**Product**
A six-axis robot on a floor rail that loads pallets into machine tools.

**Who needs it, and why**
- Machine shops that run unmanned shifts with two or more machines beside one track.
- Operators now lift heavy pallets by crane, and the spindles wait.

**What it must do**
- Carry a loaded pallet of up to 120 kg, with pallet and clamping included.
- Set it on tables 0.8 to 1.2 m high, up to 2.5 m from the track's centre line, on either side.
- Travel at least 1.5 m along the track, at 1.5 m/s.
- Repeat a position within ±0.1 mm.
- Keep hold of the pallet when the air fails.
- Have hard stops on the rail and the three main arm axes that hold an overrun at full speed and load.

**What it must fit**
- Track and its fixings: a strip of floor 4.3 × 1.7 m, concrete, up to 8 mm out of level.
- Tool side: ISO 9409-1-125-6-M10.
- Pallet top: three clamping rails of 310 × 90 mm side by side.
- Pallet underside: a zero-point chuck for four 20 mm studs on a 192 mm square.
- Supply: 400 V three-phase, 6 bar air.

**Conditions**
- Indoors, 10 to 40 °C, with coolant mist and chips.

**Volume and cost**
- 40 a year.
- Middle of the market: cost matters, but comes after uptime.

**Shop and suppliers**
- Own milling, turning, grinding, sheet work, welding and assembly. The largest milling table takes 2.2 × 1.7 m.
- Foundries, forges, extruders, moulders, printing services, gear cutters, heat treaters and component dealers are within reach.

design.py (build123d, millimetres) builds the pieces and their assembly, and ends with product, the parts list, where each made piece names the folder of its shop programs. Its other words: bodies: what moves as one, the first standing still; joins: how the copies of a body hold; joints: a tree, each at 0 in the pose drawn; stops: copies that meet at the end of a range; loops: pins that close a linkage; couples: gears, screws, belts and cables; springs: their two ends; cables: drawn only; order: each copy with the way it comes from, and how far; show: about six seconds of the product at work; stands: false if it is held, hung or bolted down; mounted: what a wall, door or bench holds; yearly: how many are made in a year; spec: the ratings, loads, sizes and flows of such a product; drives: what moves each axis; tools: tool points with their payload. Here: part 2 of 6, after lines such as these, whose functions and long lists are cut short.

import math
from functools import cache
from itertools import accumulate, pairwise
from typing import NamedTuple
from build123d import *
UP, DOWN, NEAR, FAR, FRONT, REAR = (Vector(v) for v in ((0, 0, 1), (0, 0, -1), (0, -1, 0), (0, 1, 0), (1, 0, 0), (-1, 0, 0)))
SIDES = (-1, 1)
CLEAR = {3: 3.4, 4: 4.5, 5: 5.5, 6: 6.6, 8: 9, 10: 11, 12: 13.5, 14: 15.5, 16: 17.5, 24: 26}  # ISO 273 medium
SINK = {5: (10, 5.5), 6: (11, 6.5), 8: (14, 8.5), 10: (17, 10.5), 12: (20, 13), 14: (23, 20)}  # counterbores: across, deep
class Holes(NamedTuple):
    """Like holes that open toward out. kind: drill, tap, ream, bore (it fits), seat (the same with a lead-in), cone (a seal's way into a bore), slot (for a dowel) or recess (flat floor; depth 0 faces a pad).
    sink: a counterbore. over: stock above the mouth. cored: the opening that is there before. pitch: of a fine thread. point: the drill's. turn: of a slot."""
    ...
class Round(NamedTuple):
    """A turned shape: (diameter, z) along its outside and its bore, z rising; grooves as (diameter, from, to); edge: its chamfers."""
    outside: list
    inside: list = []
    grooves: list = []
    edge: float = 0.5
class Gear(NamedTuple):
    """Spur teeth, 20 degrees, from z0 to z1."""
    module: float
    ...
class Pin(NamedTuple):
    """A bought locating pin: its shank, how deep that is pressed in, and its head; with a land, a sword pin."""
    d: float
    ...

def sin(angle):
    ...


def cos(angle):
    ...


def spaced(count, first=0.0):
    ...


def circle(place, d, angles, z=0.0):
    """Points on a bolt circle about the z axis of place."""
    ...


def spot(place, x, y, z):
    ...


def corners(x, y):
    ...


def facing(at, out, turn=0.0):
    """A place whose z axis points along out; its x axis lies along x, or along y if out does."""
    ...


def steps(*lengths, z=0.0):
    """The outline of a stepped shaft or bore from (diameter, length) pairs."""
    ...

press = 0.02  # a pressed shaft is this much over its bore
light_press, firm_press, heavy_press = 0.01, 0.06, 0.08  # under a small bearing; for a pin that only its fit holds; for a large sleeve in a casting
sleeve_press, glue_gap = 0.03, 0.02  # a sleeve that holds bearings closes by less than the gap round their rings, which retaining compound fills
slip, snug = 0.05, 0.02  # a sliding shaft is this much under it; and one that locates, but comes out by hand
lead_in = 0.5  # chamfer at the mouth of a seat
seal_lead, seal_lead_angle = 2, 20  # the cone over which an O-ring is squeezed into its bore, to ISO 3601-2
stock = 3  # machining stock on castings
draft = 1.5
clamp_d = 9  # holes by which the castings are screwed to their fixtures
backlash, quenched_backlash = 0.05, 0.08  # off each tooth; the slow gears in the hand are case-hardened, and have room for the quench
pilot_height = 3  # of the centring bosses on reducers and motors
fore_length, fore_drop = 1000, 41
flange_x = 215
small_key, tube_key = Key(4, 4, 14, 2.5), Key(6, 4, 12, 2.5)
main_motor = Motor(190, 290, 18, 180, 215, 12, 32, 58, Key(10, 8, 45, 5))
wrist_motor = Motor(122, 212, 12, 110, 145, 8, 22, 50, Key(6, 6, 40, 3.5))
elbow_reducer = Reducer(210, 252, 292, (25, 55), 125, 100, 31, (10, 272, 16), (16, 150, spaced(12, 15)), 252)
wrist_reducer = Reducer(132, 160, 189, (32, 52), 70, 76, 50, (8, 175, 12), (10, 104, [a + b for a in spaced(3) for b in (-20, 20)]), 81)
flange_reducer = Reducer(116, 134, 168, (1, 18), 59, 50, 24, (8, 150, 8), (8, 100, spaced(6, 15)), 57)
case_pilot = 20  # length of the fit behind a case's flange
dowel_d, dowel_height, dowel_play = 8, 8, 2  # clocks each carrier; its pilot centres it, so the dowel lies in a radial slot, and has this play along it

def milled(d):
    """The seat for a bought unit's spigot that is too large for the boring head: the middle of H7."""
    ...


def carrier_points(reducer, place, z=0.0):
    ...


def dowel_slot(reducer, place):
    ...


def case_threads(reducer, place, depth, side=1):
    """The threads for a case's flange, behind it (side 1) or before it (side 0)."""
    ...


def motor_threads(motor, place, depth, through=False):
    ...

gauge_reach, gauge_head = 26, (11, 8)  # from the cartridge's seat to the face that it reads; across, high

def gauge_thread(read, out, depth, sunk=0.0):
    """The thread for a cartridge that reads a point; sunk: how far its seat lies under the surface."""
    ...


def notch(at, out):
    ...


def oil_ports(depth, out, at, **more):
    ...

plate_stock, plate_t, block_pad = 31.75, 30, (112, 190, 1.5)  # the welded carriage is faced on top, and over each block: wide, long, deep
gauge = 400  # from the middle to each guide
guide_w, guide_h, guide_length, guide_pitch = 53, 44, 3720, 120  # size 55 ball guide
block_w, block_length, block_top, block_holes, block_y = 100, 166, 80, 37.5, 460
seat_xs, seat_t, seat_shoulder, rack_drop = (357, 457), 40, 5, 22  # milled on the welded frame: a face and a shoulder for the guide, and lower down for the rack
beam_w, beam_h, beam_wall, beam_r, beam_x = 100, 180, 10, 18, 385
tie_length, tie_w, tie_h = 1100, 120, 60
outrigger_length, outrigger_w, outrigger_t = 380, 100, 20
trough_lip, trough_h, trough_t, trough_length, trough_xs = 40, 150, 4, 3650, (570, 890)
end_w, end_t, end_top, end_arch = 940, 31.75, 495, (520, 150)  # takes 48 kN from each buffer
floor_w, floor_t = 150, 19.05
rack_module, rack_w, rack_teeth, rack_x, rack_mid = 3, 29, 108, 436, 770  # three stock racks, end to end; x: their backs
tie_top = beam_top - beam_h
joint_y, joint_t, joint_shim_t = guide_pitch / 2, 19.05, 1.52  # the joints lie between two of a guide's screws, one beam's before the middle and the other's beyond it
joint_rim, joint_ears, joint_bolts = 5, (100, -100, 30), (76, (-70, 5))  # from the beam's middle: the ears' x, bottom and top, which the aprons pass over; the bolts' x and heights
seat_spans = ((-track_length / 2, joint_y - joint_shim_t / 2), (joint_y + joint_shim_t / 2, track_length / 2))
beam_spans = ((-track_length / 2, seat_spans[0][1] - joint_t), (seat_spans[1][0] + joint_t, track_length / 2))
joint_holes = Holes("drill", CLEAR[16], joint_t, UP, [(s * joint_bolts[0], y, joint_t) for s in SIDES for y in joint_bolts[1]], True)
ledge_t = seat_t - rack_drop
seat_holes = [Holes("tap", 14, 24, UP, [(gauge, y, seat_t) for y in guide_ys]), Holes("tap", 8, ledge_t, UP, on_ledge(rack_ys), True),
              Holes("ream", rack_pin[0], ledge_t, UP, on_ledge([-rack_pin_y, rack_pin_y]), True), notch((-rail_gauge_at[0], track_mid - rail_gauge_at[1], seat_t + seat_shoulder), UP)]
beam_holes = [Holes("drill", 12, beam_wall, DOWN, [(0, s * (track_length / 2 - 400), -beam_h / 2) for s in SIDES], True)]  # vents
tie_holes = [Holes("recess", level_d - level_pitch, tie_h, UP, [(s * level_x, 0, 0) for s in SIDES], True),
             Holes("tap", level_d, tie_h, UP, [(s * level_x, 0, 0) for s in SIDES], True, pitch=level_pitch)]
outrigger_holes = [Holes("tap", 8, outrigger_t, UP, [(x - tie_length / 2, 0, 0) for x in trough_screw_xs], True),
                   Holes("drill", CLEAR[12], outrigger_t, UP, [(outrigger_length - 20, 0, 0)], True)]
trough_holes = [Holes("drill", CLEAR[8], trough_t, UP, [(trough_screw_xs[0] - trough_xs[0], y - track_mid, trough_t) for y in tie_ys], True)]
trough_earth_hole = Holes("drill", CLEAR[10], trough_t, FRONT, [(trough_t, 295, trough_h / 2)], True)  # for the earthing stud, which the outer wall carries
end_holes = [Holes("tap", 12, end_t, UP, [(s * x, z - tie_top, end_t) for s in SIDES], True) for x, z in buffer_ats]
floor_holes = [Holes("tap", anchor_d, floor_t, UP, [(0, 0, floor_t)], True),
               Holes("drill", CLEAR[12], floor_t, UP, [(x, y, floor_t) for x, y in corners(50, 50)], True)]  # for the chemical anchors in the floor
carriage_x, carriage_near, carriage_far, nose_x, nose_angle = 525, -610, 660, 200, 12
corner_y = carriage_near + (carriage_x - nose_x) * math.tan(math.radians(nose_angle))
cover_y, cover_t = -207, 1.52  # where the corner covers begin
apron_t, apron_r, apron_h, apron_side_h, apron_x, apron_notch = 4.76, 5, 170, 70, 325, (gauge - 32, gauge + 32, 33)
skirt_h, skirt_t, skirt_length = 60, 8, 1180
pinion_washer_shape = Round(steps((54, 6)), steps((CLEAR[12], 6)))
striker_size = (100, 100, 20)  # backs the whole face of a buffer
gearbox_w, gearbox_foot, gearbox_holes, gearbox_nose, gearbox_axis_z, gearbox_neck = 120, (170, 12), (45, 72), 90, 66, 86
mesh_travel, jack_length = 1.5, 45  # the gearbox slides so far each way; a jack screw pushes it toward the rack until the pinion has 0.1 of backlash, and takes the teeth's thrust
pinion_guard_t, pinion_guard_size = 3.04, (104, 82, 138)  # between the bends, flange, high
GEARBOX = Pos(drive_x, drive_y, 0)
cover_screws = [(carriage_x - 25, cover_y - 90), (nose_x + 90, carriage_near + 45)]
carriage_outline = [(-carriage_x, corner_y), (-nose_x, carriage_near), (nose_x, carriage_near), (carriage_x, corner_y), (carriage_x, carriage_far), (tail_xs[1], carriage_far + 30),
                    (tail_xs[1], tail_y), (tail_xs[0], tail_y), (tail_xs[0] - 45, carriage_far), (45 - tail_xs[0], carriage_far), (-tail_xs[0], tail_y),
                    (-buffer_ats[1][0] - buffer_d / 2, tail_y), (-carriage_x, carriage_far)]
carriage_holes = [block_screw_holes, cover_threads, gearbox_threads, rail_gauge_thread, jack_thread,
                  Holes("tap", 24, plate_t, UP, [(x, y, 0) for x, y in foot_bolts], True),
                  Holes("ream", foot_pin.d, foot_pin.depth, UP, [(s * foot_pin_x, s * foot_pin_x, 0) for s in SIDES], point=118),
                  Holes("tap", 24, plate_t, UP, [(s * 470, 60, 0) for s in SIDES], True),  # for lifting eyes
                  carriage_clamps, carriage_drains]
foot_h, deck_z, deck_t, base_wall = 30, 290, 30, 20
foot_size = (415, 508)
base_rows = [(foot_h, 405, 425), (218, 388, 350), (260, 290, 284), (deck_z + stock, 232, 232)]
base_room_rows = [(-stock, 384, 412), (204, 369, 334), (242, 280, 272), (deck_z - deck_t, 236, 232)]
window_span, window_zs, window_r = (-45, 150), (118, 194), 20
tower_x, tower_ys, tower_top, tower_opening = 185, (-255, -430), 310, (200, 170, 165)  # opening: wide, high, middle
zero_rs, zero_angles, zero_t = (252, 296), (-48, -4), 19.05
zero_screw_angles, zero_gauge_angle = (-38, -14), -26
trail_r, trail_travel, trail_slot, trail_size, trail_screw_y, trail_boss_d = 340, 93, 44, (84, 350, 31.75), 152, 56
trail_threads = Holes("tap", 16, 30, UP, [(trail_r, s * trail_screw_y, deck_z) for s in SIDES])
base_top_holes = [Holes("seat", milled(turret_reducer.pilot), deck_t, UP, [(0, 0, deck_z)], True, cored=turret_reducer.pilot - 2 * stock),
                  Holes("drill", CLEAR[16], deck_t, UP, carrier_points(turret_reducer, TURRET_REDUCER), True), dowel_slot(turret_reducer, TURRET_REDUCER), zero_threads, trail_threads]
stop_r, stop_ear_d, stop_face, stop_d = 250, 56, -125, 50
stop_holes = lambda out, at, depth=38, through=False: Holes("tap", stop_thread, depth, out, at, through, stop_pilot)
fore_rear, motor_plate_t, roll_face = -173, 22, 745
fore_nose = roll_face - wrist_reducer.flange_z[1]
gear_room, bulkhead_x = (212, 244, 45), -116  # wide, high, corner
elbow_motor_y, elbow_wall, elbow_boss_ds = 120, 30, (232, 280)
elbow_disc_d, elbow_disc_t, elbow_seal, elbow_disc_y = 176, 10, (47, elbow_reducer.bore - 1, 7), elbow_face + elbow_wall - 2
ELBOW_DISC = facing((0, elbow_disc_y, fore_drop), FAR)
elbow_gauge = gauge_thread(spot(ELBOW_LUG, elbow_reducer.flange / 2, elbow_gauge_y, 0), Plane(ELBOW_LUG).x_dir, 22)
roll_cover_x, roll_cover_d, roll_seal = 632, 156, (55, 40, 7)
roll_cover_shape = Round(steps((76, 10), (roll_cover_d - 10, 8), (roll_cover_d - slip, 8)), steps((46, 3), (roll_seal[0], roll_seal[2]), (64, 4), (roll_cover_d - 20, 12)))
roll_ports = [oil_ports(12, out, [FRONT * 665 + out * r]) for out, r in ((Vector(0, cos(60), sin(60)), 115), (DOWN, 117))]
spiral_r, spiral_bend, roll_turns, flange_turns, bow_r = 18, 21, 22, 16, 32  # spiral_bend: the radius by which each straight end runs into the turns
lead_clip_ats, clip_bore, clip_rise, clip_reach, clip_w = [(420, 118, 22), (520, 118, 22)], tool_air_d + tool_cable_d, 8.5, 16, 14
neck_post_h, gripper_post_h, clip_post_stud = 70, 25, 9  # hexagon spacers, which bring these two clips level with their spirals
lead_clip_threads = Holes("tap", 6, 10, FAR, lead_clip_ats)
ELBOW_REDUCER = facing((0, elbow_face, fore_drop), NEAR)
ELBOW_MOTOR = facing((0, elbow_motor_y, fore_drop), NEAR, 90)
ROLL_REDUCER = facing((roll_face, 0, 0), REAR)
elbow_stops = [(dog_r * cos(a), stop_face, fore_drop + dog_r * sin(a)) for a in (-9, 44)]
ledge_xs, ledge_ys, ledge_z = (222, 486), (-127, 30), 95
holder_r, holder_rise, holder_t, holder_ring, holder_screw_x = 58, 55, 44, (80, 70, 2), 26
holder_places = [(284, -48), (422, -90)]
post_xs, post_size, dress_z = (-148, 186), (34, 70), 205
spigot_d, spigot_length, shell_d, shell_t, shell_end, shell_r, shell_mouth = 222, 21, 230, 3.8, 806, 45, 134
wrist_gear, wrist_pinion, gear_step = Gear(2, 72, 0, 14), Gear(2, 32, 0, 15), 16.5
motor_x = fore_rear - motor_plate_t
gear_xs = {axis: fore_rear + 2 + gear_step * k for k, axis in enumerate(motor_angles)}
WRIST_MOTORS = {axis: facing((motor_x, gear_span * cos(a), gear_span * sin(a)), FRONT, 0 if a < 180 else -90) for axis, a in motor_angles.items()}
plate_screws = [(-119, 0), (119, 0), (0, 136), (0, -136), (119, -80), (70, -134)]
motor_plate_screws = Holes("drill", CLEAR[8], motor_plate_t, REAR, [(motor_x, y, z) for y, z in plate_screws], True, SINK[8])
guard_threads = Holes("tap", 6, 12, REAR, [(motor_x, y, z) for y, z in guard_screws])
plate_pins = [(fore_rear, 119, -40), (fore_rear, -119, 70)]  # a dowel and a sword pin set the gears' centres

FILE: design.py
plate_pin = Pin(8, 24, 14, 7.96, 1.5)  # the sword pin lets the holes' pitches differ by 0.1; the dowel is as thick and as long
PLATE_PIN = Plane(plate_pins[1], Vector(plate_pins[0]) - plate_pins[1], REAR).location
gear_room_plugs = Holes("tap", 14, motor_plate_t, REAR, [(motor_x, 70, z) for z in (-25, -75)], True, pitch=1.5)  # filler and level, and drain
bulkhead_seal, retainer_size, retainer_circle = (52, 40, 6), (96, 62, 3.04), 82  # the bearing lies between a shoulder and a ring
BULKHEAD = facing((bulkhead_x, 0, 0), REAR)
retainer_threads = Holes("tap", 5, 10, REAR, circle(BULKHEAD, retainer_circle, spaced(4, 45)))
shaft_float = 1  # the forearm grows more than its shafts, so each is located at one end only: the inner shaft's bearing in the motor plate, and the outer shaft in its reducer's input, have this much room
motor_plate_holes = [*[h for m in WRIST_MOTORS.values() for h in (Holes("seat", milled(wrist_motor.pilot), pilot_height + 1, REAR, [m.position]),
                                                                  Holes("recess", 72, motor_plate_t, FRONT, [m.position + FRONT * motor_plate_t], True), motor_threads(wrist_motor, m, 15))],
                     motor_plate_screws, guard_threads, gear_room_plugs, Holes("ream", plate_pin.d, plate_pin.length - plate_pin.depth + 1, FRONT, plate_pins),
                     Holes("seat", 28 + snug, 8 + shaft_float, FRONT, [(fore_rear, 0, 0)]), Holes("recess", 22, 10 + shaft_float, FRONT, [(fore_rear, 0, 0)])]
holder_holes = [Holes("drill", CLEAR[6], 60, UP, [(s * holder_screw_x, 0, 60) for s in SIDES], True, (11, 20), over=50), Holes("recess", 30, 30, FAR, [(0, holder_t / 2, holder_rise)])]
dress_threads = Holes("tap", 8, 18, UP, [(x, s * 20, dress_z) for x in post_xs for s in SIDES])
holder_threads = Holes("tap", 6, 12, UP, [(x + s * holder_screw_x, y, ledge_z) for x, y in holder_places for s in SIDES])
SHELL = facing((fore_nose - spigot_length, 0, 0), FRONT)
shell_screw_angles, shell_screw_z = (100, 260), 10
shell_threads = [Holes("tap", 4, 10, Vector(0, cos(a), sin(a)), circle(SHELL, spigot_d, [a], shell_screw_z)) for b in shell_screw_angles for a in (b, b + 180)]
fore_near_holes = [Holes("recess", elbow_boss_ds[0] + 4, 0, NEAR, [ELBOW_REDUCER.position], over=stock, cored=elbow_reducer.pilot - 2 * stock),
                   Holes("seat", elbow_reducer.pilot, elbow_wall + 2, NEAR, [ELBOW_REDUCER.position], True, cored=elbow_reducer.pilot - 2 * stock),
                   Holes("drill", CLEAR[16], elbow_wall + 2, NEAR, carrier_points(elbow_reducer, ELBOW_REDUCER), True), dowel_slot(elbow_reducer, ELBOW_REDUCER),
                   Holes("recess", stop_ear_d, 0, NEAR, elbow_stops, over=stock), stop_holes(NEAR, elbow_stops)]
fore_far_holes = [Holes("recess", elbow_boss_ds[1] + 4, 0, FAR, [ELBOW_MOTOR.position], over=12, cored=main_motor.pilot - 2 * stock),
                  Holes("seat", milled(main_motor.pilot), 40, FAR, [ELBOW_MOTOR.position], True, cored=main_motor.pilot - 2 * stock),
                  Holes("recess", elbow_disc_d + 2, 0, FAR, [ELBOW_DISC.position], over=stock, cored=elbow_reducer.pilot - 2 * stock), motor_threads(main_motor, ELBOW_MOTOR, 20),
                  Holes("recess", 26, 0, FAR, lead_clip_ats, over=stock), lead_clip_threads]
fore_clamps_at = [*((150 * cos(a), fore_drop + 150 * sin(a)) for a in (-50, 17)), (fore_nose - shell_screw_z, 0)]
fore_clamps = [*(Holes("drill", clamp_d, 70, out, [(x, sum(out) * 140, z) for x, z in fore_clamps_at], True) for out in (NEAR, FAR)),
               Holes("drill", clamp_d, 30, REAR, circle(BULKHEAD * Pos(0, 0, stock), 130, spaced(8)), True),
               *(Holes("drill", clamp_d, 55, out, [(x, 0, sum(out) * 170) for x in (-70, 0, 70)], True) for out in (UP, DOWN))]
bulkhead_plugs = oil_ports(10, REAR, fore_clamps[2].at, point=118)
nose_plugs = [oil_ports(12, out, [FRONT * fore_clamps_at[-1][0] + out * spigot_d / 2], point=118) for out in (NEAR, FAR)]  # the front pair opens into the seat of reducer 4, so taper plugs close it, under the shells
fore_rear_holes = [Holes("recess", retainer_size[0] + 2, 0, REAR, [BULKHEAD.position], over=stock, cored=bulkhead_seal[0] - 2 * stock),
                   *(Holes(kind, d, deep, REAR, [BULKHEAD.position], cored=bulkhead_seal[0] - 2 * stock) for kind, d, deep in (("seat", 68 - press, 15), ("recess", 62, 18), ("bore", bulkhead_seal[0], 25))),
                   retainer_threads, Holes("tap", 8, 20, REAR, [(fore_rear, y, z) for y, z in plate_screws]), Holes("ream", plate_pin.d, plate_pin.depth, REAR, plate_pins)]
nose_core_d = roll_cover_d - 2 * stock
fore_nose_holes = [Holes("recess", shell_d + 6, 0, FRONT, [(fore_nose, 0, 0)], over=stock, cored=nose_core_d),
                   Holes("seat", milled(wrist_reducer.body), case_pilot + 1, FRONT, [(fore_nose, 0, 0)], cored=nose_core_d),
                   Holes("bore", milled(roll_cover_d), fore_nose - roll_cover_x - roll_cover_shape.outside[-2][1], FRONT, [(fore_nose, 0, 0)], cored=nose_core_d), case_threads(wrist_reducer, ROLL_REDUCER, 20)]
fore_jig_holes = [*shell_threads, elbow_gauge, bulkhead_plugs, *nose_plugs, *(Holes("drill", 6, 41, h.out, h.at, True) for h in roll_ports), *roll_ports]

# Wrist: x = 0 where axes 4, 5 and 6 meet
wrist_rear, head_d, head_y = roll_face - fore_length, 130, 48
neck_rows = [(wrist_rear - stock, -64, 64, -64, 64, 2), (-205, -64, 64, -64, 64, 2), (-165, -57, 57, -56, 56, 2.4), (-120, -52, 52, -48, 48, 3), (-70, -52, 52, -46, 46, 3.5), (-10, -56, 56, -46, 46, 4)]
neck_room_d, cartridge_d, cartridge_ys = 68, 45, (29, 88)
cartridge_lip_d, cartridge_collar = 41, 1.5  # the rear cartridge is pressed home on a lip of the body, which its mitre gear passes, and the front one on its collar: these set the depth of mesh
cartridge_seats = [cartridge_d + press - fit for fit in (sleeve_press, firm_press)]  # in the iron body, and in the aluminium housing, where it stays tight when warm
shaft_ds = {4: 40, 5: 25, 6: 12}
shaft_bores = {4: 31.6, 5: 15.6, 6: 0}
needle_seats = {4: (32 - press, 16), 5: (16 - press, 14)}  # these bearings have lip seals, which part the wrist's oil from the gear room's
small_mitre, large_mitre = (2, 18, 13, 29, 22), (2.5, 24, 29, 46, 38)  # module, teeth, bore from and to (from the apex), hub
# A washer at each end of the middle shaft locates the inner one, between its circlip and its mitre gear; that gear is shrunk on against a feeler, which leaves the end play
thrust_washer, end_play, roll_hub = (24, 12.2, 1.5), 0.1, 30  # roll_hub: how far the outer shaft enters its reducer's input
shaft_xs = {4: (gear_xs[4], 675), 5: (gear_xs[5], fore_length - large_mitre[2] - thrust_washer[2] - end_play), 6: (fore_rear - 8, fore_length - small_mitre[2])}
steady_shape = Round(steps((shaft_bores[5] - 2 * slip, 20)), steps((shaft_ds[6] + 0.3, 20)))
shaft_keys = {4: tube_key, 5: tube_key, 6: small_key}
key_xs = {axis: (gear_xs[axis] + wrist_gear.z1 / 2, shaft_xs[axis][1] - 8) for axis in shaft_ds}
# Gears and bearings are shrunk on against circlips. Each gear has two threads for a puller
clip_sizes = {4: (40, 37.5, 1.75), 5: (25, 24.5, 1.2), 6: (12, 11.5, 1)}  # shaft, groove, thick: DIN 471, and a snap ring SW 25 on the middle shaft
quill_x = wrist_rear + pilot_height
clip_xs = {4: [bulkhead_x + 15], 5: [gear_xs[5] + wrist_gear.z1, fore_length + quill_x - clip_sizes[5][2]], 6: [gear_xs[6] + wrist_gear.z1]}
clip_grooves = {axis: [(clip_sizes[axis][1], x, x + clip_sizes[axis][2] + 0.1) for x in xs] for axis, xs in clip_xs.items()}
shaft_shapes = {axis: Round(steps((d + light_press, z1 - z0), z=z0), steps((shaft_bores[axis], z1 - z0), z=z0) if shaft_bores[axis] else [], clip_grooves[axis])
                for axis, d in shaft_ds.items() for z0, z1 in [shaft_xs[axis]]}
gear_bodies = {4: steps((wrist_gear.tip, wrist_gear.z1), (48, bulkhead_x - gear_xs[4] - wrist_gear.z1)), 5: steps((wrist_gear.tip, wrist_gear.z1)),
               6: steps((17, gear_xs[6] - fore_rear), (wrist_gear.tip, wrist_gear.z1), z=fore_rear - gear_xs[6])}
wrist_gear_shapes = {axis: Round(body, [(shaft_ds[axis] - light_press, body[k][1]) for k in (0, -1)]) for axis, body in gear_bodies.items()}
puller_threads = Holes("tap", 6, wrist_gear.z1, DOWN, circle(Pos(), 110, (90, 270)), True)
pinion_hubs = {axis: x - 0.5 - (motor_x + 5) for axis, x in gear_xs.items()}
wrist_pinion_shapes = {axis: Round(steps((40, hub), (wrist_pinion.tip, wrist_pinion.z1), z=-hub), steps((wrist_motor.shaft - press, hub + wrist_pinion.z1), z=-hub)) for axis, hub in pinion_hubs.items()}
quill_length = -large_mitre[3] - quill_x
quill_shape = Round(steps((wrist_reducer.pilot + sleeve_press, 37), (60, quill_length - 37)), steps((47 + glue_gap, 12), (40, quill_length - 24), (47 + glue_gap, 12)))
cartridge_length = cartridge_ys[1] - cartridge_ys[0]
cartridge_shape = Round(steps((cartridge_d + press, cartridge_length - cartridge_collar), (50, cartridge_collar)), steps((28 + glue_gap, 8), (23, cartridge_length - 16), (28 + glue_gap, 8)))
transfer_gear = Gear(2, 27, 2, 14, quenched=True)
transfer_span = transfer_gear.module * transfer_gear.teeth
transfer_shape = Round(steps((17, transfer_gear.z0), (transfer_gear.tip, transfer_gear.z1 - transfer_gear.z0)), steps((12 - light_press, transfer_gear.z1)))
idler_gear = Gear(2, 27, 0, 12, quenched=True)
idler_shape = Round(steps((idler_gear.tip, idler_gear.z1)), steps((32 - press, 10), (28, 2)))
idler_pin_shape = Round(steps((12 + press, 20), (17, 2), (12 + light_press, 10), z=-20))
cross_ys = (small_mitre[2], cartridge_ys[1] + transfer_gear.z1)
cross_key_ys = (cross_ys[0] + 8, cross_ys[1] - 7)
BEND_REDUCER = facing((0, -head_y, 0), NEAR)
WRIST_ROLL = Pos(-fore_length, 0, 0) * ROLL_REDUCER
roll_gauge_z, bend_gauge_r = 73, 58  # the first cartridge lies under the nose shell
roll_gauge = gauge_thread((wrist_rear - 4, 0, roll_gauge_z), FRONT, gauge_reach - 4)
neck_ports = oil_ports(16, FAR, [(x, 48, 0) for x in (-98, -116)], through=True, sink=(12, 1.5), over=2)  # filler and vent; rolled down, they drain
neck_clip_x, neck_clip_sink = -160, (14, 5)  # the spiral wraps behind the reach of the hand's bridge
neck_clip_thread = Holes("tap", 6, 10 + neck_clip_sink[1], FAR, [(neck_clip_x, lead_clip_ats[1][1] - neck_post_h + neck_clip_sink[1], lead_clip_ats[1][2] - 2 * spiral_bend)], sink=neck_clip_sink, over=3)
wrist_rear_holes = [Holes("recess", 2 * roll_gauge_z + 24, 0, REAR, [WRIST_ROLL.position], over=stock, cored=neck_room_d), Holes("seat", wrist_reducer.pilot, pilot_height + 37, REAR, [WRIST_ROLL.position], cored=neck_room_d),
                    Holes("tap", 10, 17, REAR, carrier_points(wrist_reducer, WRIST_ROLL)), dowel_slot(wrist_reducer, WRIST_ROLL)]
wrist_near_holes = [Holes("recess", head_d + 4, 0, NEAR, [BEND_REDUCER.position], over=stock, cored=neck_room_d), Holes("seat", wrist_reducer.pilot, pilot_height + 2, NEAR, [BEND_REDUCER.position], cored=neck_room_d),
                    Holes("tap", 10, 17, NEAR, carrier_points(wrist_reducer, BEND_REDUCER)), dowel_slot(wrist_reducer, BEND_REDUCER)]
wrist_far_holes = [Holes("recess", head_d + 4, 0, FAR, [(0, head_y, 0)], over=stock), Holes("recess", cartridge_lip_d, 30, FAR, [(0, head_y, 0)], True),
                   Holes("seat", cartridge_seats[0], head_y - cartridge_ys[0], FAR, [(0, head_y, 0)], cored=cartridge_lip_d), neck_ports, neck_clip_thread, notch((-bend_gauge_r, head_y, 0), FAR)]

# Swing housing, a fork round the wrist's head
fork_y, cheek_ds, cheek_stock, bridge_angle, bridge_gap = 52, (214, 176), 8, 58, 58
cheek_near, cheek_far = -head_y - wrist_reducer.flange_z[0], cartridge_ys[1]
tool_flange_t = 16
FLANGE_REDUCER = facing((flange_x - tool_flange_t, 0, 0), REAR, -90)
hand_face = flange_x - tool_flange_t - flange_reducer.flange_z[1]
hand_rows = [(0, -86, 86, -86, 78, 5), (55, -86, 86, -86, 80, 4.5), (105, -87, 87, -86, 84, 3.3), (150, -89, 89, -87, 88, 2.3), (hand_face + stock, -86, 86, -86, 86, 2)]
transfer_x = 2 * transfer_span
gear_cover_r, gear_cover_t, gear_cover_room = 50, 22, (36, 17)
gear_cover_screws = [(x + s * 43 * cos(a), 43 * sin(a)) for x, s in ((0, -1), (transfer_x, 1)) for a in (-55, 55)] + [(transfer_span + s * 20, t * 43) for s, t in corners(1, 1)]
flange_gauge_x, tool_flange_d, tongue_w = flange_x - tool_flange_t / 2, 160, 24  # a tongue of the cover reaches over the tool flange
flange_gauge = gauge_thread((flange_gauge_x, 0, tool_flange_d / 2 - cheek_far), UP, tool_flange_d / 2 + gauge_reach - cheek_far, gear_cover_t + cheek_far - tool_flange_d / 2 - gauge_reach)
hand_clip_thread = Holes("tap", 6, 12, UP, [(0, (gear_cover_r + gear_cover_room[0]) / 2, gear_cover_t)])  # in the rim, beside axis 5
gear_cover_holes = [Holes("drill", CLEAR[5], gear_cover_t, UP, [(x, z, gear_cover_t) for x, z in gear_cover_screws], True, SINK[5]), flange_gauge, hand_clip_thread]
bend_gauge = gauge_thread((-bend_gauge_r, head_y, 0), FAR, head_y + gauge_reach - fork_y, cheek_far - head_y - gauge_reach)
hand_plug = Holes("tap", 14, 16, NEAR, [(126, -86, 0)], False, (24, 2), over=6, pitch=1.5)  # oil
hand_boss = (152, 44, 97)  # x, across, how far it stands out
hand_near_holes = [Holes("recess", cheek_ds[0] + 4, 0, NEAR, [(0, cheek_near, 0)], over=cheek_stock, cored=wrist_reducer.body - 2 * stock),
                   Holes("seat", milled(wrist_reducer.body), 0.5 - cheek_near - fork_y, NEAR, [(0, cheek_near, 0)], cored=wrist_reducer.body - 2 * stock),
                   case_threads(wrist_reducer, BEND_REDUCER, 18, side=0), hand_plug, Holes("drill", 10, 66, NEAR, hand_plug.at, True)]
hand_clamps = Holes("drill", 5.5, 38, NEAR, [(100 * cos(a), cheek_near - cheek_stock, 100 * sin(a)) for a in (120, 180, 240)], True)  # under the cap
hand_far_holes = [Holes("seat", 68 + glue_gap, 14, FAR, [(0, cheek_far, 0)], cored=56), Holes("recess", 62, cheek_far - fork_y, FAR, [(0, cheek_far, 0)], True, cored=56),
                  Holes("recess", 51, cartridge_collar, FAR, [(transfer_x, cheek_far, 0)]), Holes("seat", cartridge_seats[1], cheek_far + 22, FAR, [(transfer_x, cheek_far, 0)]),
                  Holes("ream", 12, 21, FAR, [(transfer_span, cheek_far, 0)]), Holes("tap", 5, 11, FAR, [(x, cheek_far, z) for x, z in gear_cover_screws]), bend_gauge]
hand_face_holes = [Holes("recess", 180, 0, FRONT, [(hand_face, 0, 0)], over=stock, cored=flange_reducer.body - 2 * stock),
                   Holes("seat", milled(flange_reducer.body), 43, FRONT, [(hand_face, 0, 0)], cored=flange_reducer.body - 2 * stock), Holes("recess", 44, 70, FRONT, [(hand_face, 0, 0)]),
                   case_threads(flange_reducer, FLANGE_REDUCER, 18)]
wrist_cap_crown = [(cheek_ds[0], 30), (194, 44), (0, 56)]  # the crown: an edge radius, then a shallow dome
wrist_cap_room = steps((wrist_reducer.flange + slip, 30), (wrist_reducer.body + 6, 11))
wrist_cap_screws = [Holes("tap", 5, (cheek_ds[0] - wrist_reducer.flange) / 2 + 0.2, Vector(cos(a), sin(a), 0), circle(Pos(), cheek_ds[0], [a], 10), True) for a in spaced(3, 60)]

# Tool flange, ISO 9409-1-125-6-M10: z = 0 is its face
tool_circle, tool_pilot = 125, 80
tool_pin = Pin(10, 24, 14, 9.97, 2)  # the pilot centres the gripper, and a sword pin only clocks it
tool_flange_shape = Round(steps((tool_flange_d, tool_flange_t)), steps((tool_pilot, 6), (30, 6), (flange_reducer.pilot, 4)))
TOOL_CARRIER = Pos(0, 0, tool_flange_t)
tool_flange_screws = Holes("drill", CLEAR[8], tool_flange_t, DOWN, carrier_points(flange_reducer, Pos()), True, SINK[8])
tool_pin_at = circle(Pos(), tool_circle, [180])
tool_flange_holes = [tool_flange_screws, Holes("tap", 10, tool_flange_t, DOWN, circle(Pos(), tool_circle, spaced(6, 30)), True),
                     Holes("ream", tool_pin.d, tool_flange_t, DOWN, tool_pin_at, True), dowel_slot(flange_reducer, TOOL_CARRIER), notch((0, tool_flange_d / 2, tool_flange_t / 2), FAR)]

# Gripper and pallet: z = 0 is the flange's face
gripper_xs, gripper_w, gripper_zs, gripper_boss_d, gripper_pilot_h, gripper_chamfer = (-142, 135), 170, (-7, -95), 140, 5, 16
gripper_slots = [(-38, -42, 156, 8, 3), (108, -44, 30, 6, 3)]  # middle x and z, length, width, depth
gripper_seams, gripper_seam_size = [(-18, -54, -83), (-121, -12, -90)], (4, 1)  # below the long slot, and behind it: x, from z, to z; wide, deep
sensor_bay = (62, 62, -50)  # a rebate in the far side, for the sensors' nuts and leads: from x, its floor, up to z
lock_z, lock_bore, lock_stroke, cylinder_x, cup_x, ball_x, ball_d, lock_rod_d, spigot_stem = -66, 40, 12, -17, 84, 115, 8, 20, 20
coupling_size, guide_pin_y, guide_pin, guide_bush = (33, 130, 52), 50, (20, 58), (25, 50)  # pins and hardened bushes carry the pallet's 190 N m
bush_slot = 0.6  # one bush's bore is so much longer along the line of the pins, so that any pallet goes on, warm or cold
pallet_w, pallet_zs, pallet_corner = 320, (-48, -100), 28
pallet_x = gripper_xs[1] + coupling_size[0]
LOCK = facing((0, 0, lock_z), FRONT)
lock_piston_x, lock_reserve = cylinder_x - 26, 2.5  # locked, the cup rests on the balls, and the piston has this much travel left
lock_piston_shape = Round([*steps((lock_bore - slip, 18), (26, 8 - lock_reserve), (lock_rod_d - slip, cup_x - cylinder_x + lock_reserve), (7.6, 3), (10, 11), z=lock_piston_x)], [],
                          [(35.2, lock_piston_x + 7, lock_piston_x + 11), (16.8, 20, 22.65)])
lock_piston_holes = [Holes("drill", 4, 6, DOWN, [(s * 9, 0, lock_piston_x) for s in SIDES], point=118)]  # for a pin spanner
cup_floor, cage_flange = 14, 4
cup_length = gripper_xs[1] - cage_flange - cup_x - lock_reserve - 0.5  # it stays clear of the cage's flange through the piston's whole reserve
ball_circle, cage_d, wedge_angle = 22, 29, 6  # the cup's cone wedges the balls onto the groove's rear flank, and they draw the pallet against the plate with 1 to 2 kN
wedge_d = lambda x: ball_circle + ball_d / cos(wedge_angle) + 2 * (x - ball_x) * math.tan(math.radians(wedge_angle))
cup_cone = [(wedge_d(x), x) for x in (ball_x - 3, ball_x + 3.5)]
cup_shape = Round(steps((lock_bore - slip, cup_length), z=cup_x), [*steps((10, cup_floor), z=cup_x), (cup_cone[0][0], cup_x + cup_floor), *cup_cone, (36.2, ball_x + 7), (36.2, cup_x + cup_length)], edge=0.3)
cup_holes = [Holes("drill", 4, cup_floor, DOWN, [(s * 12.5, 0, cup_x) for s in SIDES], True)]  # vent the room behind it, and take a pin spanner
# The cage's flange is the coupling plate's pilot, in the bore that guides the cup; a dowel clocks the plate
coupling_pin, coupling_pin_at = (6, 24), (-57, lock_z + 18)
cage_shape = Round(steps((cage_d, 30 - cage_flange), (lock_bore - snug, cage_flange), (30 + press, coupling_size[0]), z=gripper_xs[1] - 30), steps((spigot_stem, 30 + coupling_size[0]), z=gripper_xs[1] - 30))
cage_holes = [Holes("drill", d, depth, Vector(cos(a), sin(a), 0), circle(Pos(), cage_d, [a], ball_x), d < ball_d, point=118)
              for d, depth in ((ball_d - 0.4, 5.5), (ball_d + 0.1, 4.8)) for a in spaced(4)]  # the step keeps each ball from dropping into the empty bore
stem_d = spigot_stem - 0.4  # the pins locate the pallet, not the spigot
groove_d = 13.4
flank_x = lambda d: ball_x - ball_d / 2 * math.sqrt(2) + (ball_circle - d) / 2
spigot_groove = [(stem_d, flank_x(stem_d)), (groove_d, flank_x(groove_d)), (groove_d, ball_x + 2.5), (stem_d, ball_x + 5.6)]
spigot_shape = Round([(16, ball_x - 12), (stem_d, ball_x - 8), *spigot_groove, (stem_d, pallet_x), (13, pallet_x), (13, pallet_x + 4), (16, pallet_x + 4), (16, pallet_x + 28)])
spigot_holes = [Holes("drill", 6, stem_d, FRONT, [(stem_d / 2, 0, pallet_x - 14)], True)]  # for a tommy bar
guide_pin_shape = Round([*steps((guide_pin[0] + 2 * press, coupling_size[0] - 1), (guide_pin[0] - 0.03, guide_pin[1] - 10), z=1 - coupling_size[0]), (guide_pin[0] - 5, guide_pin[1])])
lock_cap_circle = 55
lock_cap_shape = Round(steps((42, 10), (68, 18), (lock_bore - slip, 6), z=gripper_xs[0] - 28), steps((30, 5), (6, 29), z=gripper_xs[0] - 28))
lock_cap_holes = [Holes("drill", CLEAR[5], 18, DOWN, circle(Pos(), lock_cap_circle, spaced(4, 45), gripper_xs[0] - 18), True, SINK[5])]
spring_outer, spring_wire, spring_free, spring_coils = 34, 4, 115, 10  # active coils; 210 N locked, 330 N released: it opens from 4 bar
spring_fitted = lock_piston_x - gripper_xs[0] - 6
coupling_screws = Holes("drill", CLEAR[8], coupling_size[0], FRONT, [(pallet_x, y, lock_z + z) for y, z in corners(30, 14)], True, SINK[8])
guide_pins = [(pallet_x, s * guide_pin_y, lock_z) for s in SIDES]
target_at, target_size = (76, -82), (12, 12)  # a steel pin in the pallet's edge, 1 from the third sensor
pallet_sensor_thread = Holes("tap", 8, coupling_size[0] - 13, REAR, [(gripper_xs[1], *target_at)], True, pitch=1)
coupling_holes = [Holes("seat", 30, coupling_size[0], FRONT, [(pallet_x, 0, lock_z)], True), Holes("ream", guide_pin[0], coupling_size[0], FRONT, guide_pins, True), coupling_screws,
                  Holes("ream", coupling_pin[0], coupling_size[0], FRONT, [(pallet_x, *coupling_pin_at)], True), Holes("drill", CLEAR[8], 13, FRONT, [(pallet_x, *target_at)]), pallet_sensor_thread]
gripper_screws = Holes("drill", CLEAR[10], -gripper_zs[1], DOWN, circle(Pos(0, 0, gripper_zs[1]), tool_circle, spaced(6, 30)), True, (17, 59))
air_port = Holes("tap", 10, 10, FAR, [(cylinder_x - 5, gripper_w / 2, lock_z)], pitch=1)
sensor_threads = Holes("tap", 8, sensor_bay[1] - lock_bore / 2 + 0.5, FAR, [(x, sensor_bay[1], lock_z) for x in (cup_x - 8, ball_x + 10)], True, (CLEAR[8], 22), pitch=1)
sensor_length = 60
gripper_clip_thread = Holes("tap", 6, 10, FAR, [(2 * spiral_bend - hand_clip_thread.at[0][1], gripper_w / 2, -18)])
distributor_at, distributor_size, distributor_screw_x, distributor_ports = (84, -36), (56, 22, 18), 22, (0, 11, -11)  # joins the three sensors to one cable
DISTRIBUTOR = facing((distributor_at[0], gripper_w / 2, distributor_at[1]), FAR)
distributor_holes = Holes("drill", CLEAR[4], distributor_size[2], UP, [(s * distributor_screw_x, 0, distributor_size[2]) for s in SIDES], True)
distributor_threads = Holes("tap", 4, 9, FAR, [spot(DISTRIBUTOR, x, y, 0) for x, y, _ in distributor_holes.at])
SENSORS = [*(facing((x, lock_bore / 2 + 1, z), FAR) for x, _, z in sensor_threads.at), facing((pallet_x - 1, *target_at), REAR)]  # released, locked, pallet present
gripper_holes = [gripper_screws, Holes("ream", tool_pin.d, tool_pin.depth, UP, tool_pin_at),
                 Holes("bore", lock_bore, cylinder_x - gripper_xs[0], REAR, [(gripper_xs[0], 0, lock_z)]), Holes("tap", 5, 12, REAR, circle(LOCK, lock_cap_circle, spaced(4, 45), gripper_xs[0])),
                 Holes("seat", lock_bore, gripper_xs[1] - cup_x + lock_stroke, FRONT, [(gripper_xs[1], 0, lock_z)]),
                 Holes("ream", lock_rod_d, cup_x - lock_stroke - cylinder_x, FRONT, [(cup_x - lock_stroke, 0, lock_z)], True),
                 Holes("tap", 8, 18, FRONT, [(gripper_xs[1], y, z) for _, y, z in coupling_screws.at]), Holes("ream", coupling_pin[0], coupling_pin[1] / 2, FRONT, [(gripper_xs[1], *coupling_pin_at)]),
                 Holes("drill", 9, gripper_w / 2 - lock_bore / 2 + 1, FAR, air_port.at, True), air_port, sensor_threads, gripper_clip_thread, distributor_threads]
lock_seal_cones = [Holes("cone", d, seal_lead, REAR, [(x, 0, lock_z)]) for d, x in ((lock_bore, gripper_xs[0]), (lock_rod_d, cylinder_x))]  # for the seals of piston and rod
vise_size, vise_ys, jaw_xs, jaw_size, vise_screw_x = (310, 90, 50), (-110, 0, 110), (-122, 0, 122), (62, 40), 61
work_sizes = [(2 * vise_screw_x - jaw_size[0], 70, 50), (4 * vise_screw_x - jaw_size[0], 70, 40)]
work_lift = 22  # above the rail
PALLET = Pos(pallet_x + pallet_w / 2, 0, pallet_zs[0])

pallet_holes = [Holes("tap", 16, 32, REAR, [(-pallet_w / 2, 0, lock_z - pallet_zs[0])]),
                *(Holes(kind, d, deep, REAR, [(-pallet_w / 2, s * guide_pin_y, lock_z - pallet_zs[0]) for s in SIDES], point=118) for kind, d, deep in (("drill", guide_pin[0] + 1, guide_pin[1] + 2), ("ream", *guide_bush))),
                Holes("ream", *target_size, REAR, [(-pallet_w / 2, target_at[0], target_at[1] - pallet_zs[0])], point=118),
                Holes("tap", 10, 20, UP, [(s * vise_screw_x, y, 0) for y in vise_ys for s in SIDES])]
stud_size, stud_grid = (20, 16, 3), 192  # four studs for a zero-point chuck of the 96 grid: across, proud, sunk
stud_threads = Holes("tap", 10, 20, DOWN, [(x, y, pallet_zs[1] - pallet_zs[0]) for x, y in corners(stud_grid / 2, stud_grid / 2)])
stud_seats = Holes("bore", stud_size[0], stud_size[2], DOWN, stud_threads.at)


# Features that the pieces share

def revolved(points):
    """A solid about z from a closed outline of (radius, z)."""
    points = [p for p, before in zip(points, [points[-1], *points]) if math.dist(p, before) > 1e-6]
    return Solid.revolve(Face(Wire.make_polygon([(r, 0, z) for r, z in points])), 360, Axis.Z)


def rod(d, z0, z1, bore=0.0):
    return revolved([(bore / 2, z0), (d / 2, z0), (d / 2, z1), (bore / 2, z1)])


def brick(xs, ys, zs):
    return Solid.make_box(max(xs) - min(xs), max(ys) - min(ys), max(zs) - min(zs), Plane((min(xs), min(ys), min(zs))))


def slot_outline(h):
    with BuildSketch() as sketch:
        SlotOverall(h.d + dowel_play, h.d, rotation=h.turn)
    return sketch.sketch


def hole_cutter(h):
    """The room of one hole, its mouth at the origin."""
    if h.kind == "slot":
        return Solid.extrude(slot_outline(h).face(), DOWN * h.depth)
    r, (core, deep) = h.d / 2, h.pilot
    wall = [(r, h.over), (r, -h.depth)]
    if h.kind == "seat":
        wall[:1] = [(r + lead_in, 0), (r, -lead_in)]
    if h.kind == "cone":
        wall[:1] = [(r + h.depth * math.tan(math.radians(seal_lead_angle)), 0)]
    if h.sink:
        wall[:1] = [(h.sink[0] / 2, h.over), (h.sink[0] / 2, -h.sink[1]), (r, -h.sink[1])]
    tip = -h.depth
    if h.kind in ("drill", "tap", "ream") and not h.through:
        tip = -deep - core / 2 / math.tan(math.radians(h.point / 2))
        wall += [(core / 2, -h.depth), (core / 2, -deep)]
    return revolved([(0, wall[0][1]), *wall, (0, tip)])


def holes(*rows):
    """Cuts rows of holes in the piece that is being built."""
    if rows:
        add([facing(p, h.out) * cutter for h in rows for cutter in [hole_cutter(h)] for p in h.at], mode=Mode.SUBTRACT)


def half_section(shape, sharp=None):
    """The (radius, z) outline of a turned shape, counter-clockwise, with its outer corners chamfered but for those of one diameter."""
    (_, z0), (_, z1) = shape.outside[0], shape.outside[-1]
    bore = [(d / 2, z) for d, z in shape.inside] or [(0, z0)]
    bore = [(0, z0), (0, bore[0][1])] * (bore[0][1] > z0 + 1e-6) + bore + [(0, bore[-1][1]), (0, z1)] * (bore[-1][1] < z1 - 1e-6)
    points = [(d / 2, z) for d, z in shape.outside] + bore[::-1]
    points = [Vector(p) for p, before in zip(points, [points[-1], *points]) if math.dist(p, before) > 1e-6]
    outline = []
    for a, b, c in zip([points[-1], *points], points, [*points[1:], points[0]]):
        u, v = (b - a).normalized(), (c - b).normalized()
        broken = u.cross(v).Z > 0.99 and b.X > 0 and 2 * b.X != sharp and min((b - a).length, (c - b).length) >= 2.4 * shape.edge > 0
        outline += [b - u * shape.edge, b + v * shape.edge] if broken else [b]
    return [(round(p.X, 4), round(p.Y, 4)) for p in outline]


def turned(shape):
    """Revolves a turned shape into the piece that is being built, and cuts its grooves."""
    revolve(Face(Wire.make_polygon([(r, 0, z) for r, z in half_section(shape)])), Axis.Z)
    for d, z0, z1 in shape.grooves:
        add(rod(d + 30, z0, z1, d), mode=Mode.SUBTRACT)


def flank(module, teeth, shares=(0, 0.45, 1), thinned=backlash):
    """(radius, half angle of the tooth) along an involute, from root to tip."""
    pitch = module * teeth / 2
    base, root, tip = pitch * cos(20), pitch - 1.25 * module, pitch + module
    involute = lambda r: math.tan(a := math.acos(min(base / r, 1))) - a
    start = max(base, root)
    radii = [root] * (root < start) + [start + (tip - start) * s for s in shares]
    return [(r, math.degrees((math.pi * module / 2 - thinned) / (2 * pitch) + involute(pitch) - involute(r))) for r in radii]


def teeth_outline(gear):
    """A spur gear's face; a tooth stands on +x."""
    side, edges = flank(gear.module, gear.teeth, thinned=gear.thinned), []
    at = lambda r, a: Vector(r * cos(a), r * sin(a), gear.z0)
    for a in spaced(gear.teeth):
        rising, falling = ([at(r, a + s * half) for r, half in side] for s in SIDES)
        for points in (rising, falling):
            edges += [Edge.make_line(*points[:2]) for _ in points[3:]] + [Edge.make_three_point_arc(*points[-3:])]
        edges += [Edge.make_three_point_arc(rising[-1], at(side[-1][0], a), falling[-1]),
                  Edge.make_three_point_arc(falling[0], at(side[0][0], a + 180 / gear.teeth), at(side[0][0], a + 360 / gear.teeth - side[0][1]))]
    return Face(Wire(edges))


def toothed(shape, gear):
    """Adds a gear to the piece that is being built: its turned body up to the roots, and the ring of teeth round it."""
    core = gear.tip - 4.5 * gear.module - 1.2
    turned(shape._replace(outside=[(core if d == gear.tip else d, z) for d, z in shape.outside]))
    extrude(Face(teeth_outline(gear).outer_wire(), [Wire.make_circle(core / 2 - 0.6, Plane.XY.offset(gear.z0))]), gear.z1 - gear.z0, dir=UP)


def meshing(angle, wheel, pinion, turn=0.0):
    """The turn of a pinion that lies at that angle from its wheel."""
    return angle + 180 + (180 + (angle - turn) * wheel.teeth) / pinion.teeth


def keyway_top(key, d):
    return d / 2 - key.sunk + key.height + 0.2


def keyway(key, d, z0, z1):
    add(brick((0, keyway_top(key, d)), (-key.width / 2, key.width / 2), (z0, z1)), mode=Mode.SUBTRACT)


def key_place(key, d, z):
    """Where a key lies on the +x side of a shaft along z."""
    return Plane((d / 2 - key.sunk, 0, z), UP, FRONT).location


@cache
def make_key(key):
    with BuildPart() as part:
        with BuildSketch():
            SlotOverall(key.length, key.width)
        extrude(amount=key.height)
    return part.part


def drafted(outline, parting, *ends):
    """A cast pad or boss from a sketch in (x, z), widest at y = parting, and drafted from there to each end."""
    with BuildPart() as part:
        for end in ends:
            face = (Plane.XZ.offset(-parting) * outline).face()
            extrude(face, abs(end - parting), dir=FAR if end > parting else NEAR, taper=draft)
    return part.part


@cache
def oblong(xs, zs, r):
    with BuildSketch() as sketch:
        with Locations((sum(xs) / 2, sum(zs) / 2)):
            RectangleRounded(abs(xs[1] - xs[0]), abs(zs[1] - zs[0]), r)
    return sketch.sketch


def boss(at, *rings):
    """A round boss along y at (x, z), through rings of (diameter, y)."""
    return facing((at[0], 0, at[1]), FAR, 90) * revolved([(0, rings[0][1]), *((d / 2, y) for d, y in rings), (0, rings[-1][1])])


def smooth(points, outline):
    """A smooth closed curve through the points as cubic spans of four poles, paced by the lengths of an outline."""
    count = len(points)
    lengths = [math.dist(outline[k], outline[(k + 1) % count]) for k in range(count)]
    rates = [(points[(k + 1) % count] - points[k]) / lengths[k] for k in range(count)]
    slopes = [(rates[k - 1] * lengths[k] + rates[k] * lengths[k - 1]) / (lengths[k] + lengths[k - 1]) for k in range(count)]
    return [[points[k], points[k] + slopes[k] * lengths[k] / 3, points[k - count + 1] - slopes[k - count + 1] * lengths[k] / 3, points[k - count + 1]] for k in range(count)]


def lid(spans):
    return Face(Wire([Edge.make_bezier(*poles) for poles in spans]))


def curve(outline, y):
    """The flat face within a smooth (x, z) outline."""
    return lid(smooth([Vector(x, y, z) for x, z in outline], outline))


def sewn(faces):
    return Solid(Shell(faces)).fix()


def inset(outline, distance):
    """The points of a counter-clockwise outline, moved inward."""
    points = [Vector(p) for p in outline]
    along = [((b - a).normalized() + (c - b).normalized()).normalized() for a, b, c in zip([points[-1], *points], points, [*points[1:], points[0]])]
    return [(p.X - u.Y * distance, p.Y + u.X * distance) for p, u in zip(points, along)]


def pillow(rim, parting, rounding, *sides):
    """A cast link, widest along its rim at y = parting. To each side (outline, y) it leans in and rounds over to a flat face; rounding: (share inward, share outward) of the poles."""
    faces = []
    for outline, y in sides:
        levels = [smooth([Vector(a[0] + (b[0] - a[0]) * inward, parting + (y - parting) * outward, a[1] + (b[1] - a[1]) * inward) for a, b in zip(rim, outline)], rim)
                  for inward, outward in ((0, 0), *rounding, (1, 1))]
        faces += [lid(levels[-1]), *(Face.make_bezier_surface(list(poles)) for poles in zip(*levels))]
    return sewn(faces)


def section(x, z0, z1, far, near, fullness):
    """A link's outline across x as four spans. It is widest at y = 0, with draft; fullness 2 is an ellipse, 5 nearly square."""
    mid, half, handle = (z0 + z1) / 2, (z1 - z0) / 2, (8 * 0.5 ** (1 / fullness) - 4) / 3
    return [[Vector(x, 0, mid + s * half), Vector(x, -depth * handle, mid + s * (half - abs(depth) * handle * math.tan(math.radians(draft)))),
             Vector(x, -depth, mid + s * half * handle), Vector(x, -depth, mid)] for depth in (near, far) for s in SIDES]


def lofted(rows):
    """A smooth link along x, whose lines pass through the rows and never overshoot them."""
    rates = [[(v - u) / (b[0] - a[0]) for u, v in zip(a, b)] for a, b in zip(rows, rows[1:])]
    slopes = [rates[0], *([2 * p * q / (p + q) if p * q > 0 else 0 for p, q in zip(a, b)] for a, b in zip(rates, rates[1:])), rates[-1]]
    faces = [lid(section(*rows[0])), lid(section(*rows[-1]))]
    for a, b, p, q in zip(rows, rows[1:], slopes, slopes[1:]):
        ahead = lambda row, slope, step: [[u + (v - u) * step for u, v in zip(*spans)] for spans in zip(section(*row), section(*(w + dw for w, dw in zip(row, slope))))]
        third = (b[0] - a[0]) / 3
        faces += [Face.make_bezier_surface(list(poles)) for poles in zip(section(*a), ahead(a, p, third), ahead(b, q, -third), section(*b))]
    return sewn(faces)


class Bend(NamedTuple):
    """A bend on the brake about the line from a to b; the flange lies to its right, and a positive angle folds it up."""
    a: tuple
    b: tuple
    angle: float
    radius: float
    t: float

    @property
    def k(self):
        return 0.38 if self.radius <= self.t else 0.43

    @property
    def allowance(self):
        return math.radians(abs(self.angle)) * (self.radius + self.k * self.t)


def setback(angle, radius, t):
    """From the outside corner of a bend to its line in the flat."""
    return (radius + t) * math.tan(math.radians(angle / 2)) - Bend((), (), angle, radius, t).allowance / 2


def folded(flat, t, bends):
    """Adds a sheet, bent in that order, to the piece that is being built."""
    sheet = Solid.extrude(flat.face(), UP * t)
    for bend in bends:
        a, b, half = Vector(bend.a), Vector(bend.b), bend.allowance / 2
        line, reach = Plane((a + b) / 2, (b - a).cross(UP), UP).location, (b - a).length / 2
        roll = Axis(spot(line, -half, 0, t + bend.radius if bend.angle > 0 else -bend.radius), (a - b) * bend.angle)
        flange = (sheet & line * brick((half, 2000), (-2000, 2000), (-2000, 2000))).solid()
        strip = line * Face(Wire.make_polygon([(-half, -reach, 0), (-half, reach, 0), (-half, reach, t), (-half, -reach, t)]))
        sheet = (sheet - line * brick((-half, 2000), (-2000, 2000), (-2000, 2000))).solid().fuse(
            Solid.revolve(strip, abs(bend.angle), roll), flange.translate(Plane(line).x_dir * -bend.allowance).rotate(roll, abs(bend.angle))).solid()
    add(sheet)


def cut_out(points, radius=0.0):
    """A flat outline with rounded corners."""
    with BuildSketch() as sketch:
        Polygon(*points, align=None)
        if radius:
            fillet(sketch.vertices(), radius)
    return sketch.sketch


def plain(shape, *rows):
    """A turned piece with its holes."""
    with BuildPart() as part:
        turned(shape)
        holes(*rows)
    return part.part


# Track

def within(span, rows):
    """Those holes of the rows that lie in one half of the track."""
    return [h._replace(at=at) for h in rows if (at := [p for p in h.at if span[0] < p[1] < span[1]])]


def make_beam(span=beam_spans[0]):
    with BuildPart() as part:
        with BuildSketch(Plane.XZ.offset(-span[0])):
            RectangleRounded(beam_w, beam_h, beam_r)
            RectangleRounded(beam_w - 2 * beam_wall, beam_h - 2 * beam_wall, beam_r - beam_wall, mode=Mode.SUBTRACT)
        extrude(amount=span[1] - span[0], dir=FAR)
        holes(*within(span, beam_holes))
    return part.part


def make_short_beam():
    return make_beam(beam_spans[1])


def joint_flange_flat():
    x, bottom, top = joint_ears
    half = [(x, bottom), (x, top), (beam_w / 2 + joint_rim, top), (beam_w / 2 + joint_rim, beam_h / 2)]
    return cut_out([*half, *((-a, b) for a, b in half[::-1])], 8)


def make_joint_flange():
    with BuildPart() as part:
        extrude(joint_flange_flat(), joint_t, dir=UP)
        holes(joint_holes)
    return part.part


def joint_shim_flat():
    with BuildSketch() as sketch:
        add(joint_flange_flat())
        with Locations([p[:2] for p in joint_holes.at]):
            Circle(joint_holes.d / 2, mode=Mode.SUBTRACT)
    return sketch.sketch


def make_joint_shim():
    with BuildPart() as part:
        extrude(joint_shim_flat(), joint_shim_t, dir=UP)
    return part.part


def make_guide_seat(span=seat_spans[0]):
    with BuildPart() as part:
        with BuildSketch(Plane.XZ.offset(-span[0])):
            (x0, x1), edge = seat_xs, gauge - guide_w / 2
            Polygon((x0, 0), (x1, 0), (x1, ledge_t), (rack_x, ledge_t), (rack_x, seat_t), (edge, seat_t), (edge, seat_t + seat_shoulder), (x0, seat_t + seat_shoulder), align=None)
        extrude(amount=span[1] - span[0], dir=FAR)
        holes(*within(span, seat_holes))
    return part.part


def make_short_guide_seat():
    return make_guide_seat(seat_spans[1])


def make_tie():
    with BuildPart() as part:
        Box(tie_length, tie_w, tie_h, align=(Align.CENTER, Align.CENTER, Align.MAX))
        holes(*tie_holes)
    return part.part


def make_outrigger():
    with BuildPart() as part:
        Box(outrigger_length, outrigger_w, outrigger_t, align=(Align.MIN, Align.CENTER, Align.MAX))
        holes(*outrigger_holes)
    return part.part


def make_trough_wall():
    with BuildPart() as part:
        with BuildSketch(Plane.XZ):
            Rectangle(trough_lip, trough_t, align=Align.MIN)
            Rectangle(trough_t, trough_h, align=Align.MIN)
        extrude(amount=trough_length / 2, both=True)
        holes(*trough_holes, trough_earth_hole)
    return part.part


def end_plate_flat():
    half, height, (arch_w, arch_h) = end_w / 2, end_top - tie_top, end_arch
    return cut_out([(-half, -10), (-arch_w / 2, -10), (-arch_w / 4, arch_h), (arch_w / 4, arch_h), (arch_w / 2, -10), (half, -10), (half, height), (-half, height)], 12)


def make_end_plate():
    with BuildPart() as part:
        extrude(end_plate_flat(), end_t, dir=UP)
        holes(*end_holes)
    return part.part


def floor_plate_flat():
    return oblong((-floor_w / 2, floor_w / 2), (-floor_w / 2, floor_w / 2), 15)


def make_floor_plate():
    with BuildPart() as part:
        extrude(floor_plate_flat(), floor_t)
        holes(*floor_holes)
    return part.part


# Carriage

def carriage_flat():
    return cut_out(carriage_outline)


def block_pad_outlines():
    """On the rack's side, the blocks lie against the inner wall of their pads."""
    wide, long, _ = block_pad
    return [Pos(x + (x > 0) * (wide - block_w) / 2, y, -plate_t) * oblong((-wide / 2, wide / 2), (-long / 2, long / 2), 10) for x, y in corners(gauge, block_y)]


def gearbox_slot_outline():
    with BuildSketch() as sketch:
        with Locations(GEARBOX):
            SlotCenterToCenter(2 * mesh_travel, gearbox_nose + slip)
    return sketch.sketch


def make_carriage_plate():
    with BuildPart() as part:
        extrude(carriage_flat(), plate_t, dir=DOWN)
        for pad in block_pad_outlines():
            extrude(pad, block_pad[2], dir=UP, mode=Mode.SUBTRACT)
        extrude(gearbox_slot_outline(), plate_t, dir=DOWN, mode=Mode.SUBTRACT)
        holes(*carriage_holes)
    return part.part


def make_striker():
    with BuildPart() as part:
        Box(*striker_size, align=(Align.CENTER, Align.CENTER, Align.MIN))
    return part.part


def make_pinion_washer():
    return plain(pinion_washer_shape)


def apron_flat(stretch=lambda x: x):
    """x across the track, y upward from the underside of the carriage plate; the notches pass the guides."""
    inner, outer, top = apron_notch
    half = [(apron_x, -apron_h), (apron_x, -apron_side_h), (inner, -apron_side_h), (inner, -top), (outer, -top), (outer, -apron_side_h), (carriage_x - 2, -apron_side_h), (carriage_x - 2, 0)]
    return cut_out([*((stretch(x), y) for x, y in half), *((-stretch(x), y) for x, y in half[::-1])])


def front_apron_flat():
    return apron_flat(lambda x: nose_x + (x - nose_x) / cos(nose_angle))


apron_bends = [Bend((s * nose_x, (s > 0) * -apron_h), (s * nose_x, (s < 0) * -apron_h), nose_angle, apron_r, apron_t) for s in SIDES]


def make_front_apron():
    with BuildPart() as part:
        folded(front_apron_flat(), apron_t, apron_bends)
    return part.part


def make_rear_apron():
    with BuildPart() as part:
        extrude(apron_flat(), apron_t, dir=UP)
    return part.part


pinion_guard_bends = [Bend((s * pinion_guard_size[0] / 2, -s * pinion_guard_size[2] / 2), (s * pinion_guard_size[0] / 2, s * pinion_guard_size[2] / 2), 90, pinion_guard_t, pinion_guard_t) for s in SIDES]


def pinion_guard_flat():
    wide, flange, high = pinion_guard_size
    return oblong((-wide / 2 - flange, wide / 2 + flange), (-high / 2, high / 2), 5)


def make_pinion_guard():
    """A channel round the rail's pinion; its flanges end close to the rack and cover both nips."""
    with BuildPart() as part:
        folded(pinion_guard_flat(), pinion_guard_t, pinion_guard_bends)
    return part.part


def make_side_skirt():
    with BuildPart() as part:
        Box(skirt_t, skirt_length, skirt_h, align=(Align.CENTER, Align.CENTER, Align.MAX))
    return part.part


def corner_cover_flat():
    with BuildSketch() as sketch:
        Polygon((nose_x, carriage_near), (carriage_x, corner_y), (carriage_x, cover_y), align=None)
        fillet(sketch.vertices(), 2)
        with Locations(cover_screws):
            Circle(CLEAR[5] / 2, mode=Mode.SUBTRACT)
    return sketch.sketch


def make_corner_cover():
    with BuildPart() as part:
        extrude(corner_cover_flat(), cover_t, dir=UP)
    return part.part


# Base

def octagonal(rows):
    """A stack of eight-sided frustums."""
    rings = [[spot(Rot(0, 0, a), half, s * (diagonal * math.sqrt(2) - half), z) for a in spaced(4) for s in SIDES] for z, half, diagonal in rows]
    sides = [(low[k - 1], low[k], high[k], high[k - 1]) for low, high in zip(rings, rings[1:]) for k in range(8)]
    return sewn([Face(Wire.make_polygon(points)) for points in (rings[0], rings[-1], *sides)])


@cache
def base_skin():
    """The base as its pattern has it."""
    with BuildPart() as part:
        add(octagonal(base_rows))
        fillet(part.edges().filter_by(lambda e: e.bounding_box().max.Z > foot_h + 1), 16)
        add(octagonal([(-stock, foot_size[0] + 1, foot_size[1] + 1), (foot_h, *foot_size)]))
        with BuildSketch(Plane.XY.offset(-stock)):
            add(oblong((-tower_x - 6, tower_x + 6), (tower_ys[0] + 3, tower_ys[1] - 7), 14))
        extrude(amount=tower_top + stock, taper=1.05)
        for at in circle(Pos(), sum(zero_rs), (*zero_screw_angles, zero_gauge_angle)):
            add(Pos(at) * revolved([(0, deck_z - 44), (25, deck_z - 44), (22, deck_z + stock), (0, deck_z + stock)]))
        for x, y, _ in trail_threads.at:
            add(Pos(x, y) * revolved([(0, deck_z - 100), (trail_boss_d / 2 + 3, deck_z - 100), (trail_boss_d / 2, deck_z + stock), (0, deck_z + stock)]))
    return part.part


@cache
def base_room():
    """The hollow with its four windows, the way to the connection box and the bore for the harness."""
    with BuildPart() as part:
        add(octagonal(base_room_rows))
        fillet(part.edges().filter_by(lambda e: e.bounding_box().max.Z > 0), 10)
        add(brick((base_wall - tower_x, tower_x - base_wall), (tower_ys[1] + base_wall, tower_ys[0]), (foot_h, deck_z - deck_t - 6)))
        add(brick((base_wall + 6 - tower_x, tower_x - base_wall - 6), (tower_ys[1] + base_wall, tower_ys[0] - base_wall - 6), (foot_h, tower_top - base_wall)))
        for a, s in zip(spaced(4, 45), SIDES * 2):
            extrude(Rot(0, 0, a) * (Plane.YZ.offset(280) * oblong(tuple(s * y for y in window_span), window_zs, window_r)), 170)
        wide, high, middle = tower_opening
        extrude(Plane.XZ.offset(-tower_ys[0]) * oblong((-wide / 2, wide / 2), (middle - high / 2, middle + high / 2), 25), 190)
        add(rod(base_top_holes[0].cored, 200, deck_z + stock))
    return part.part
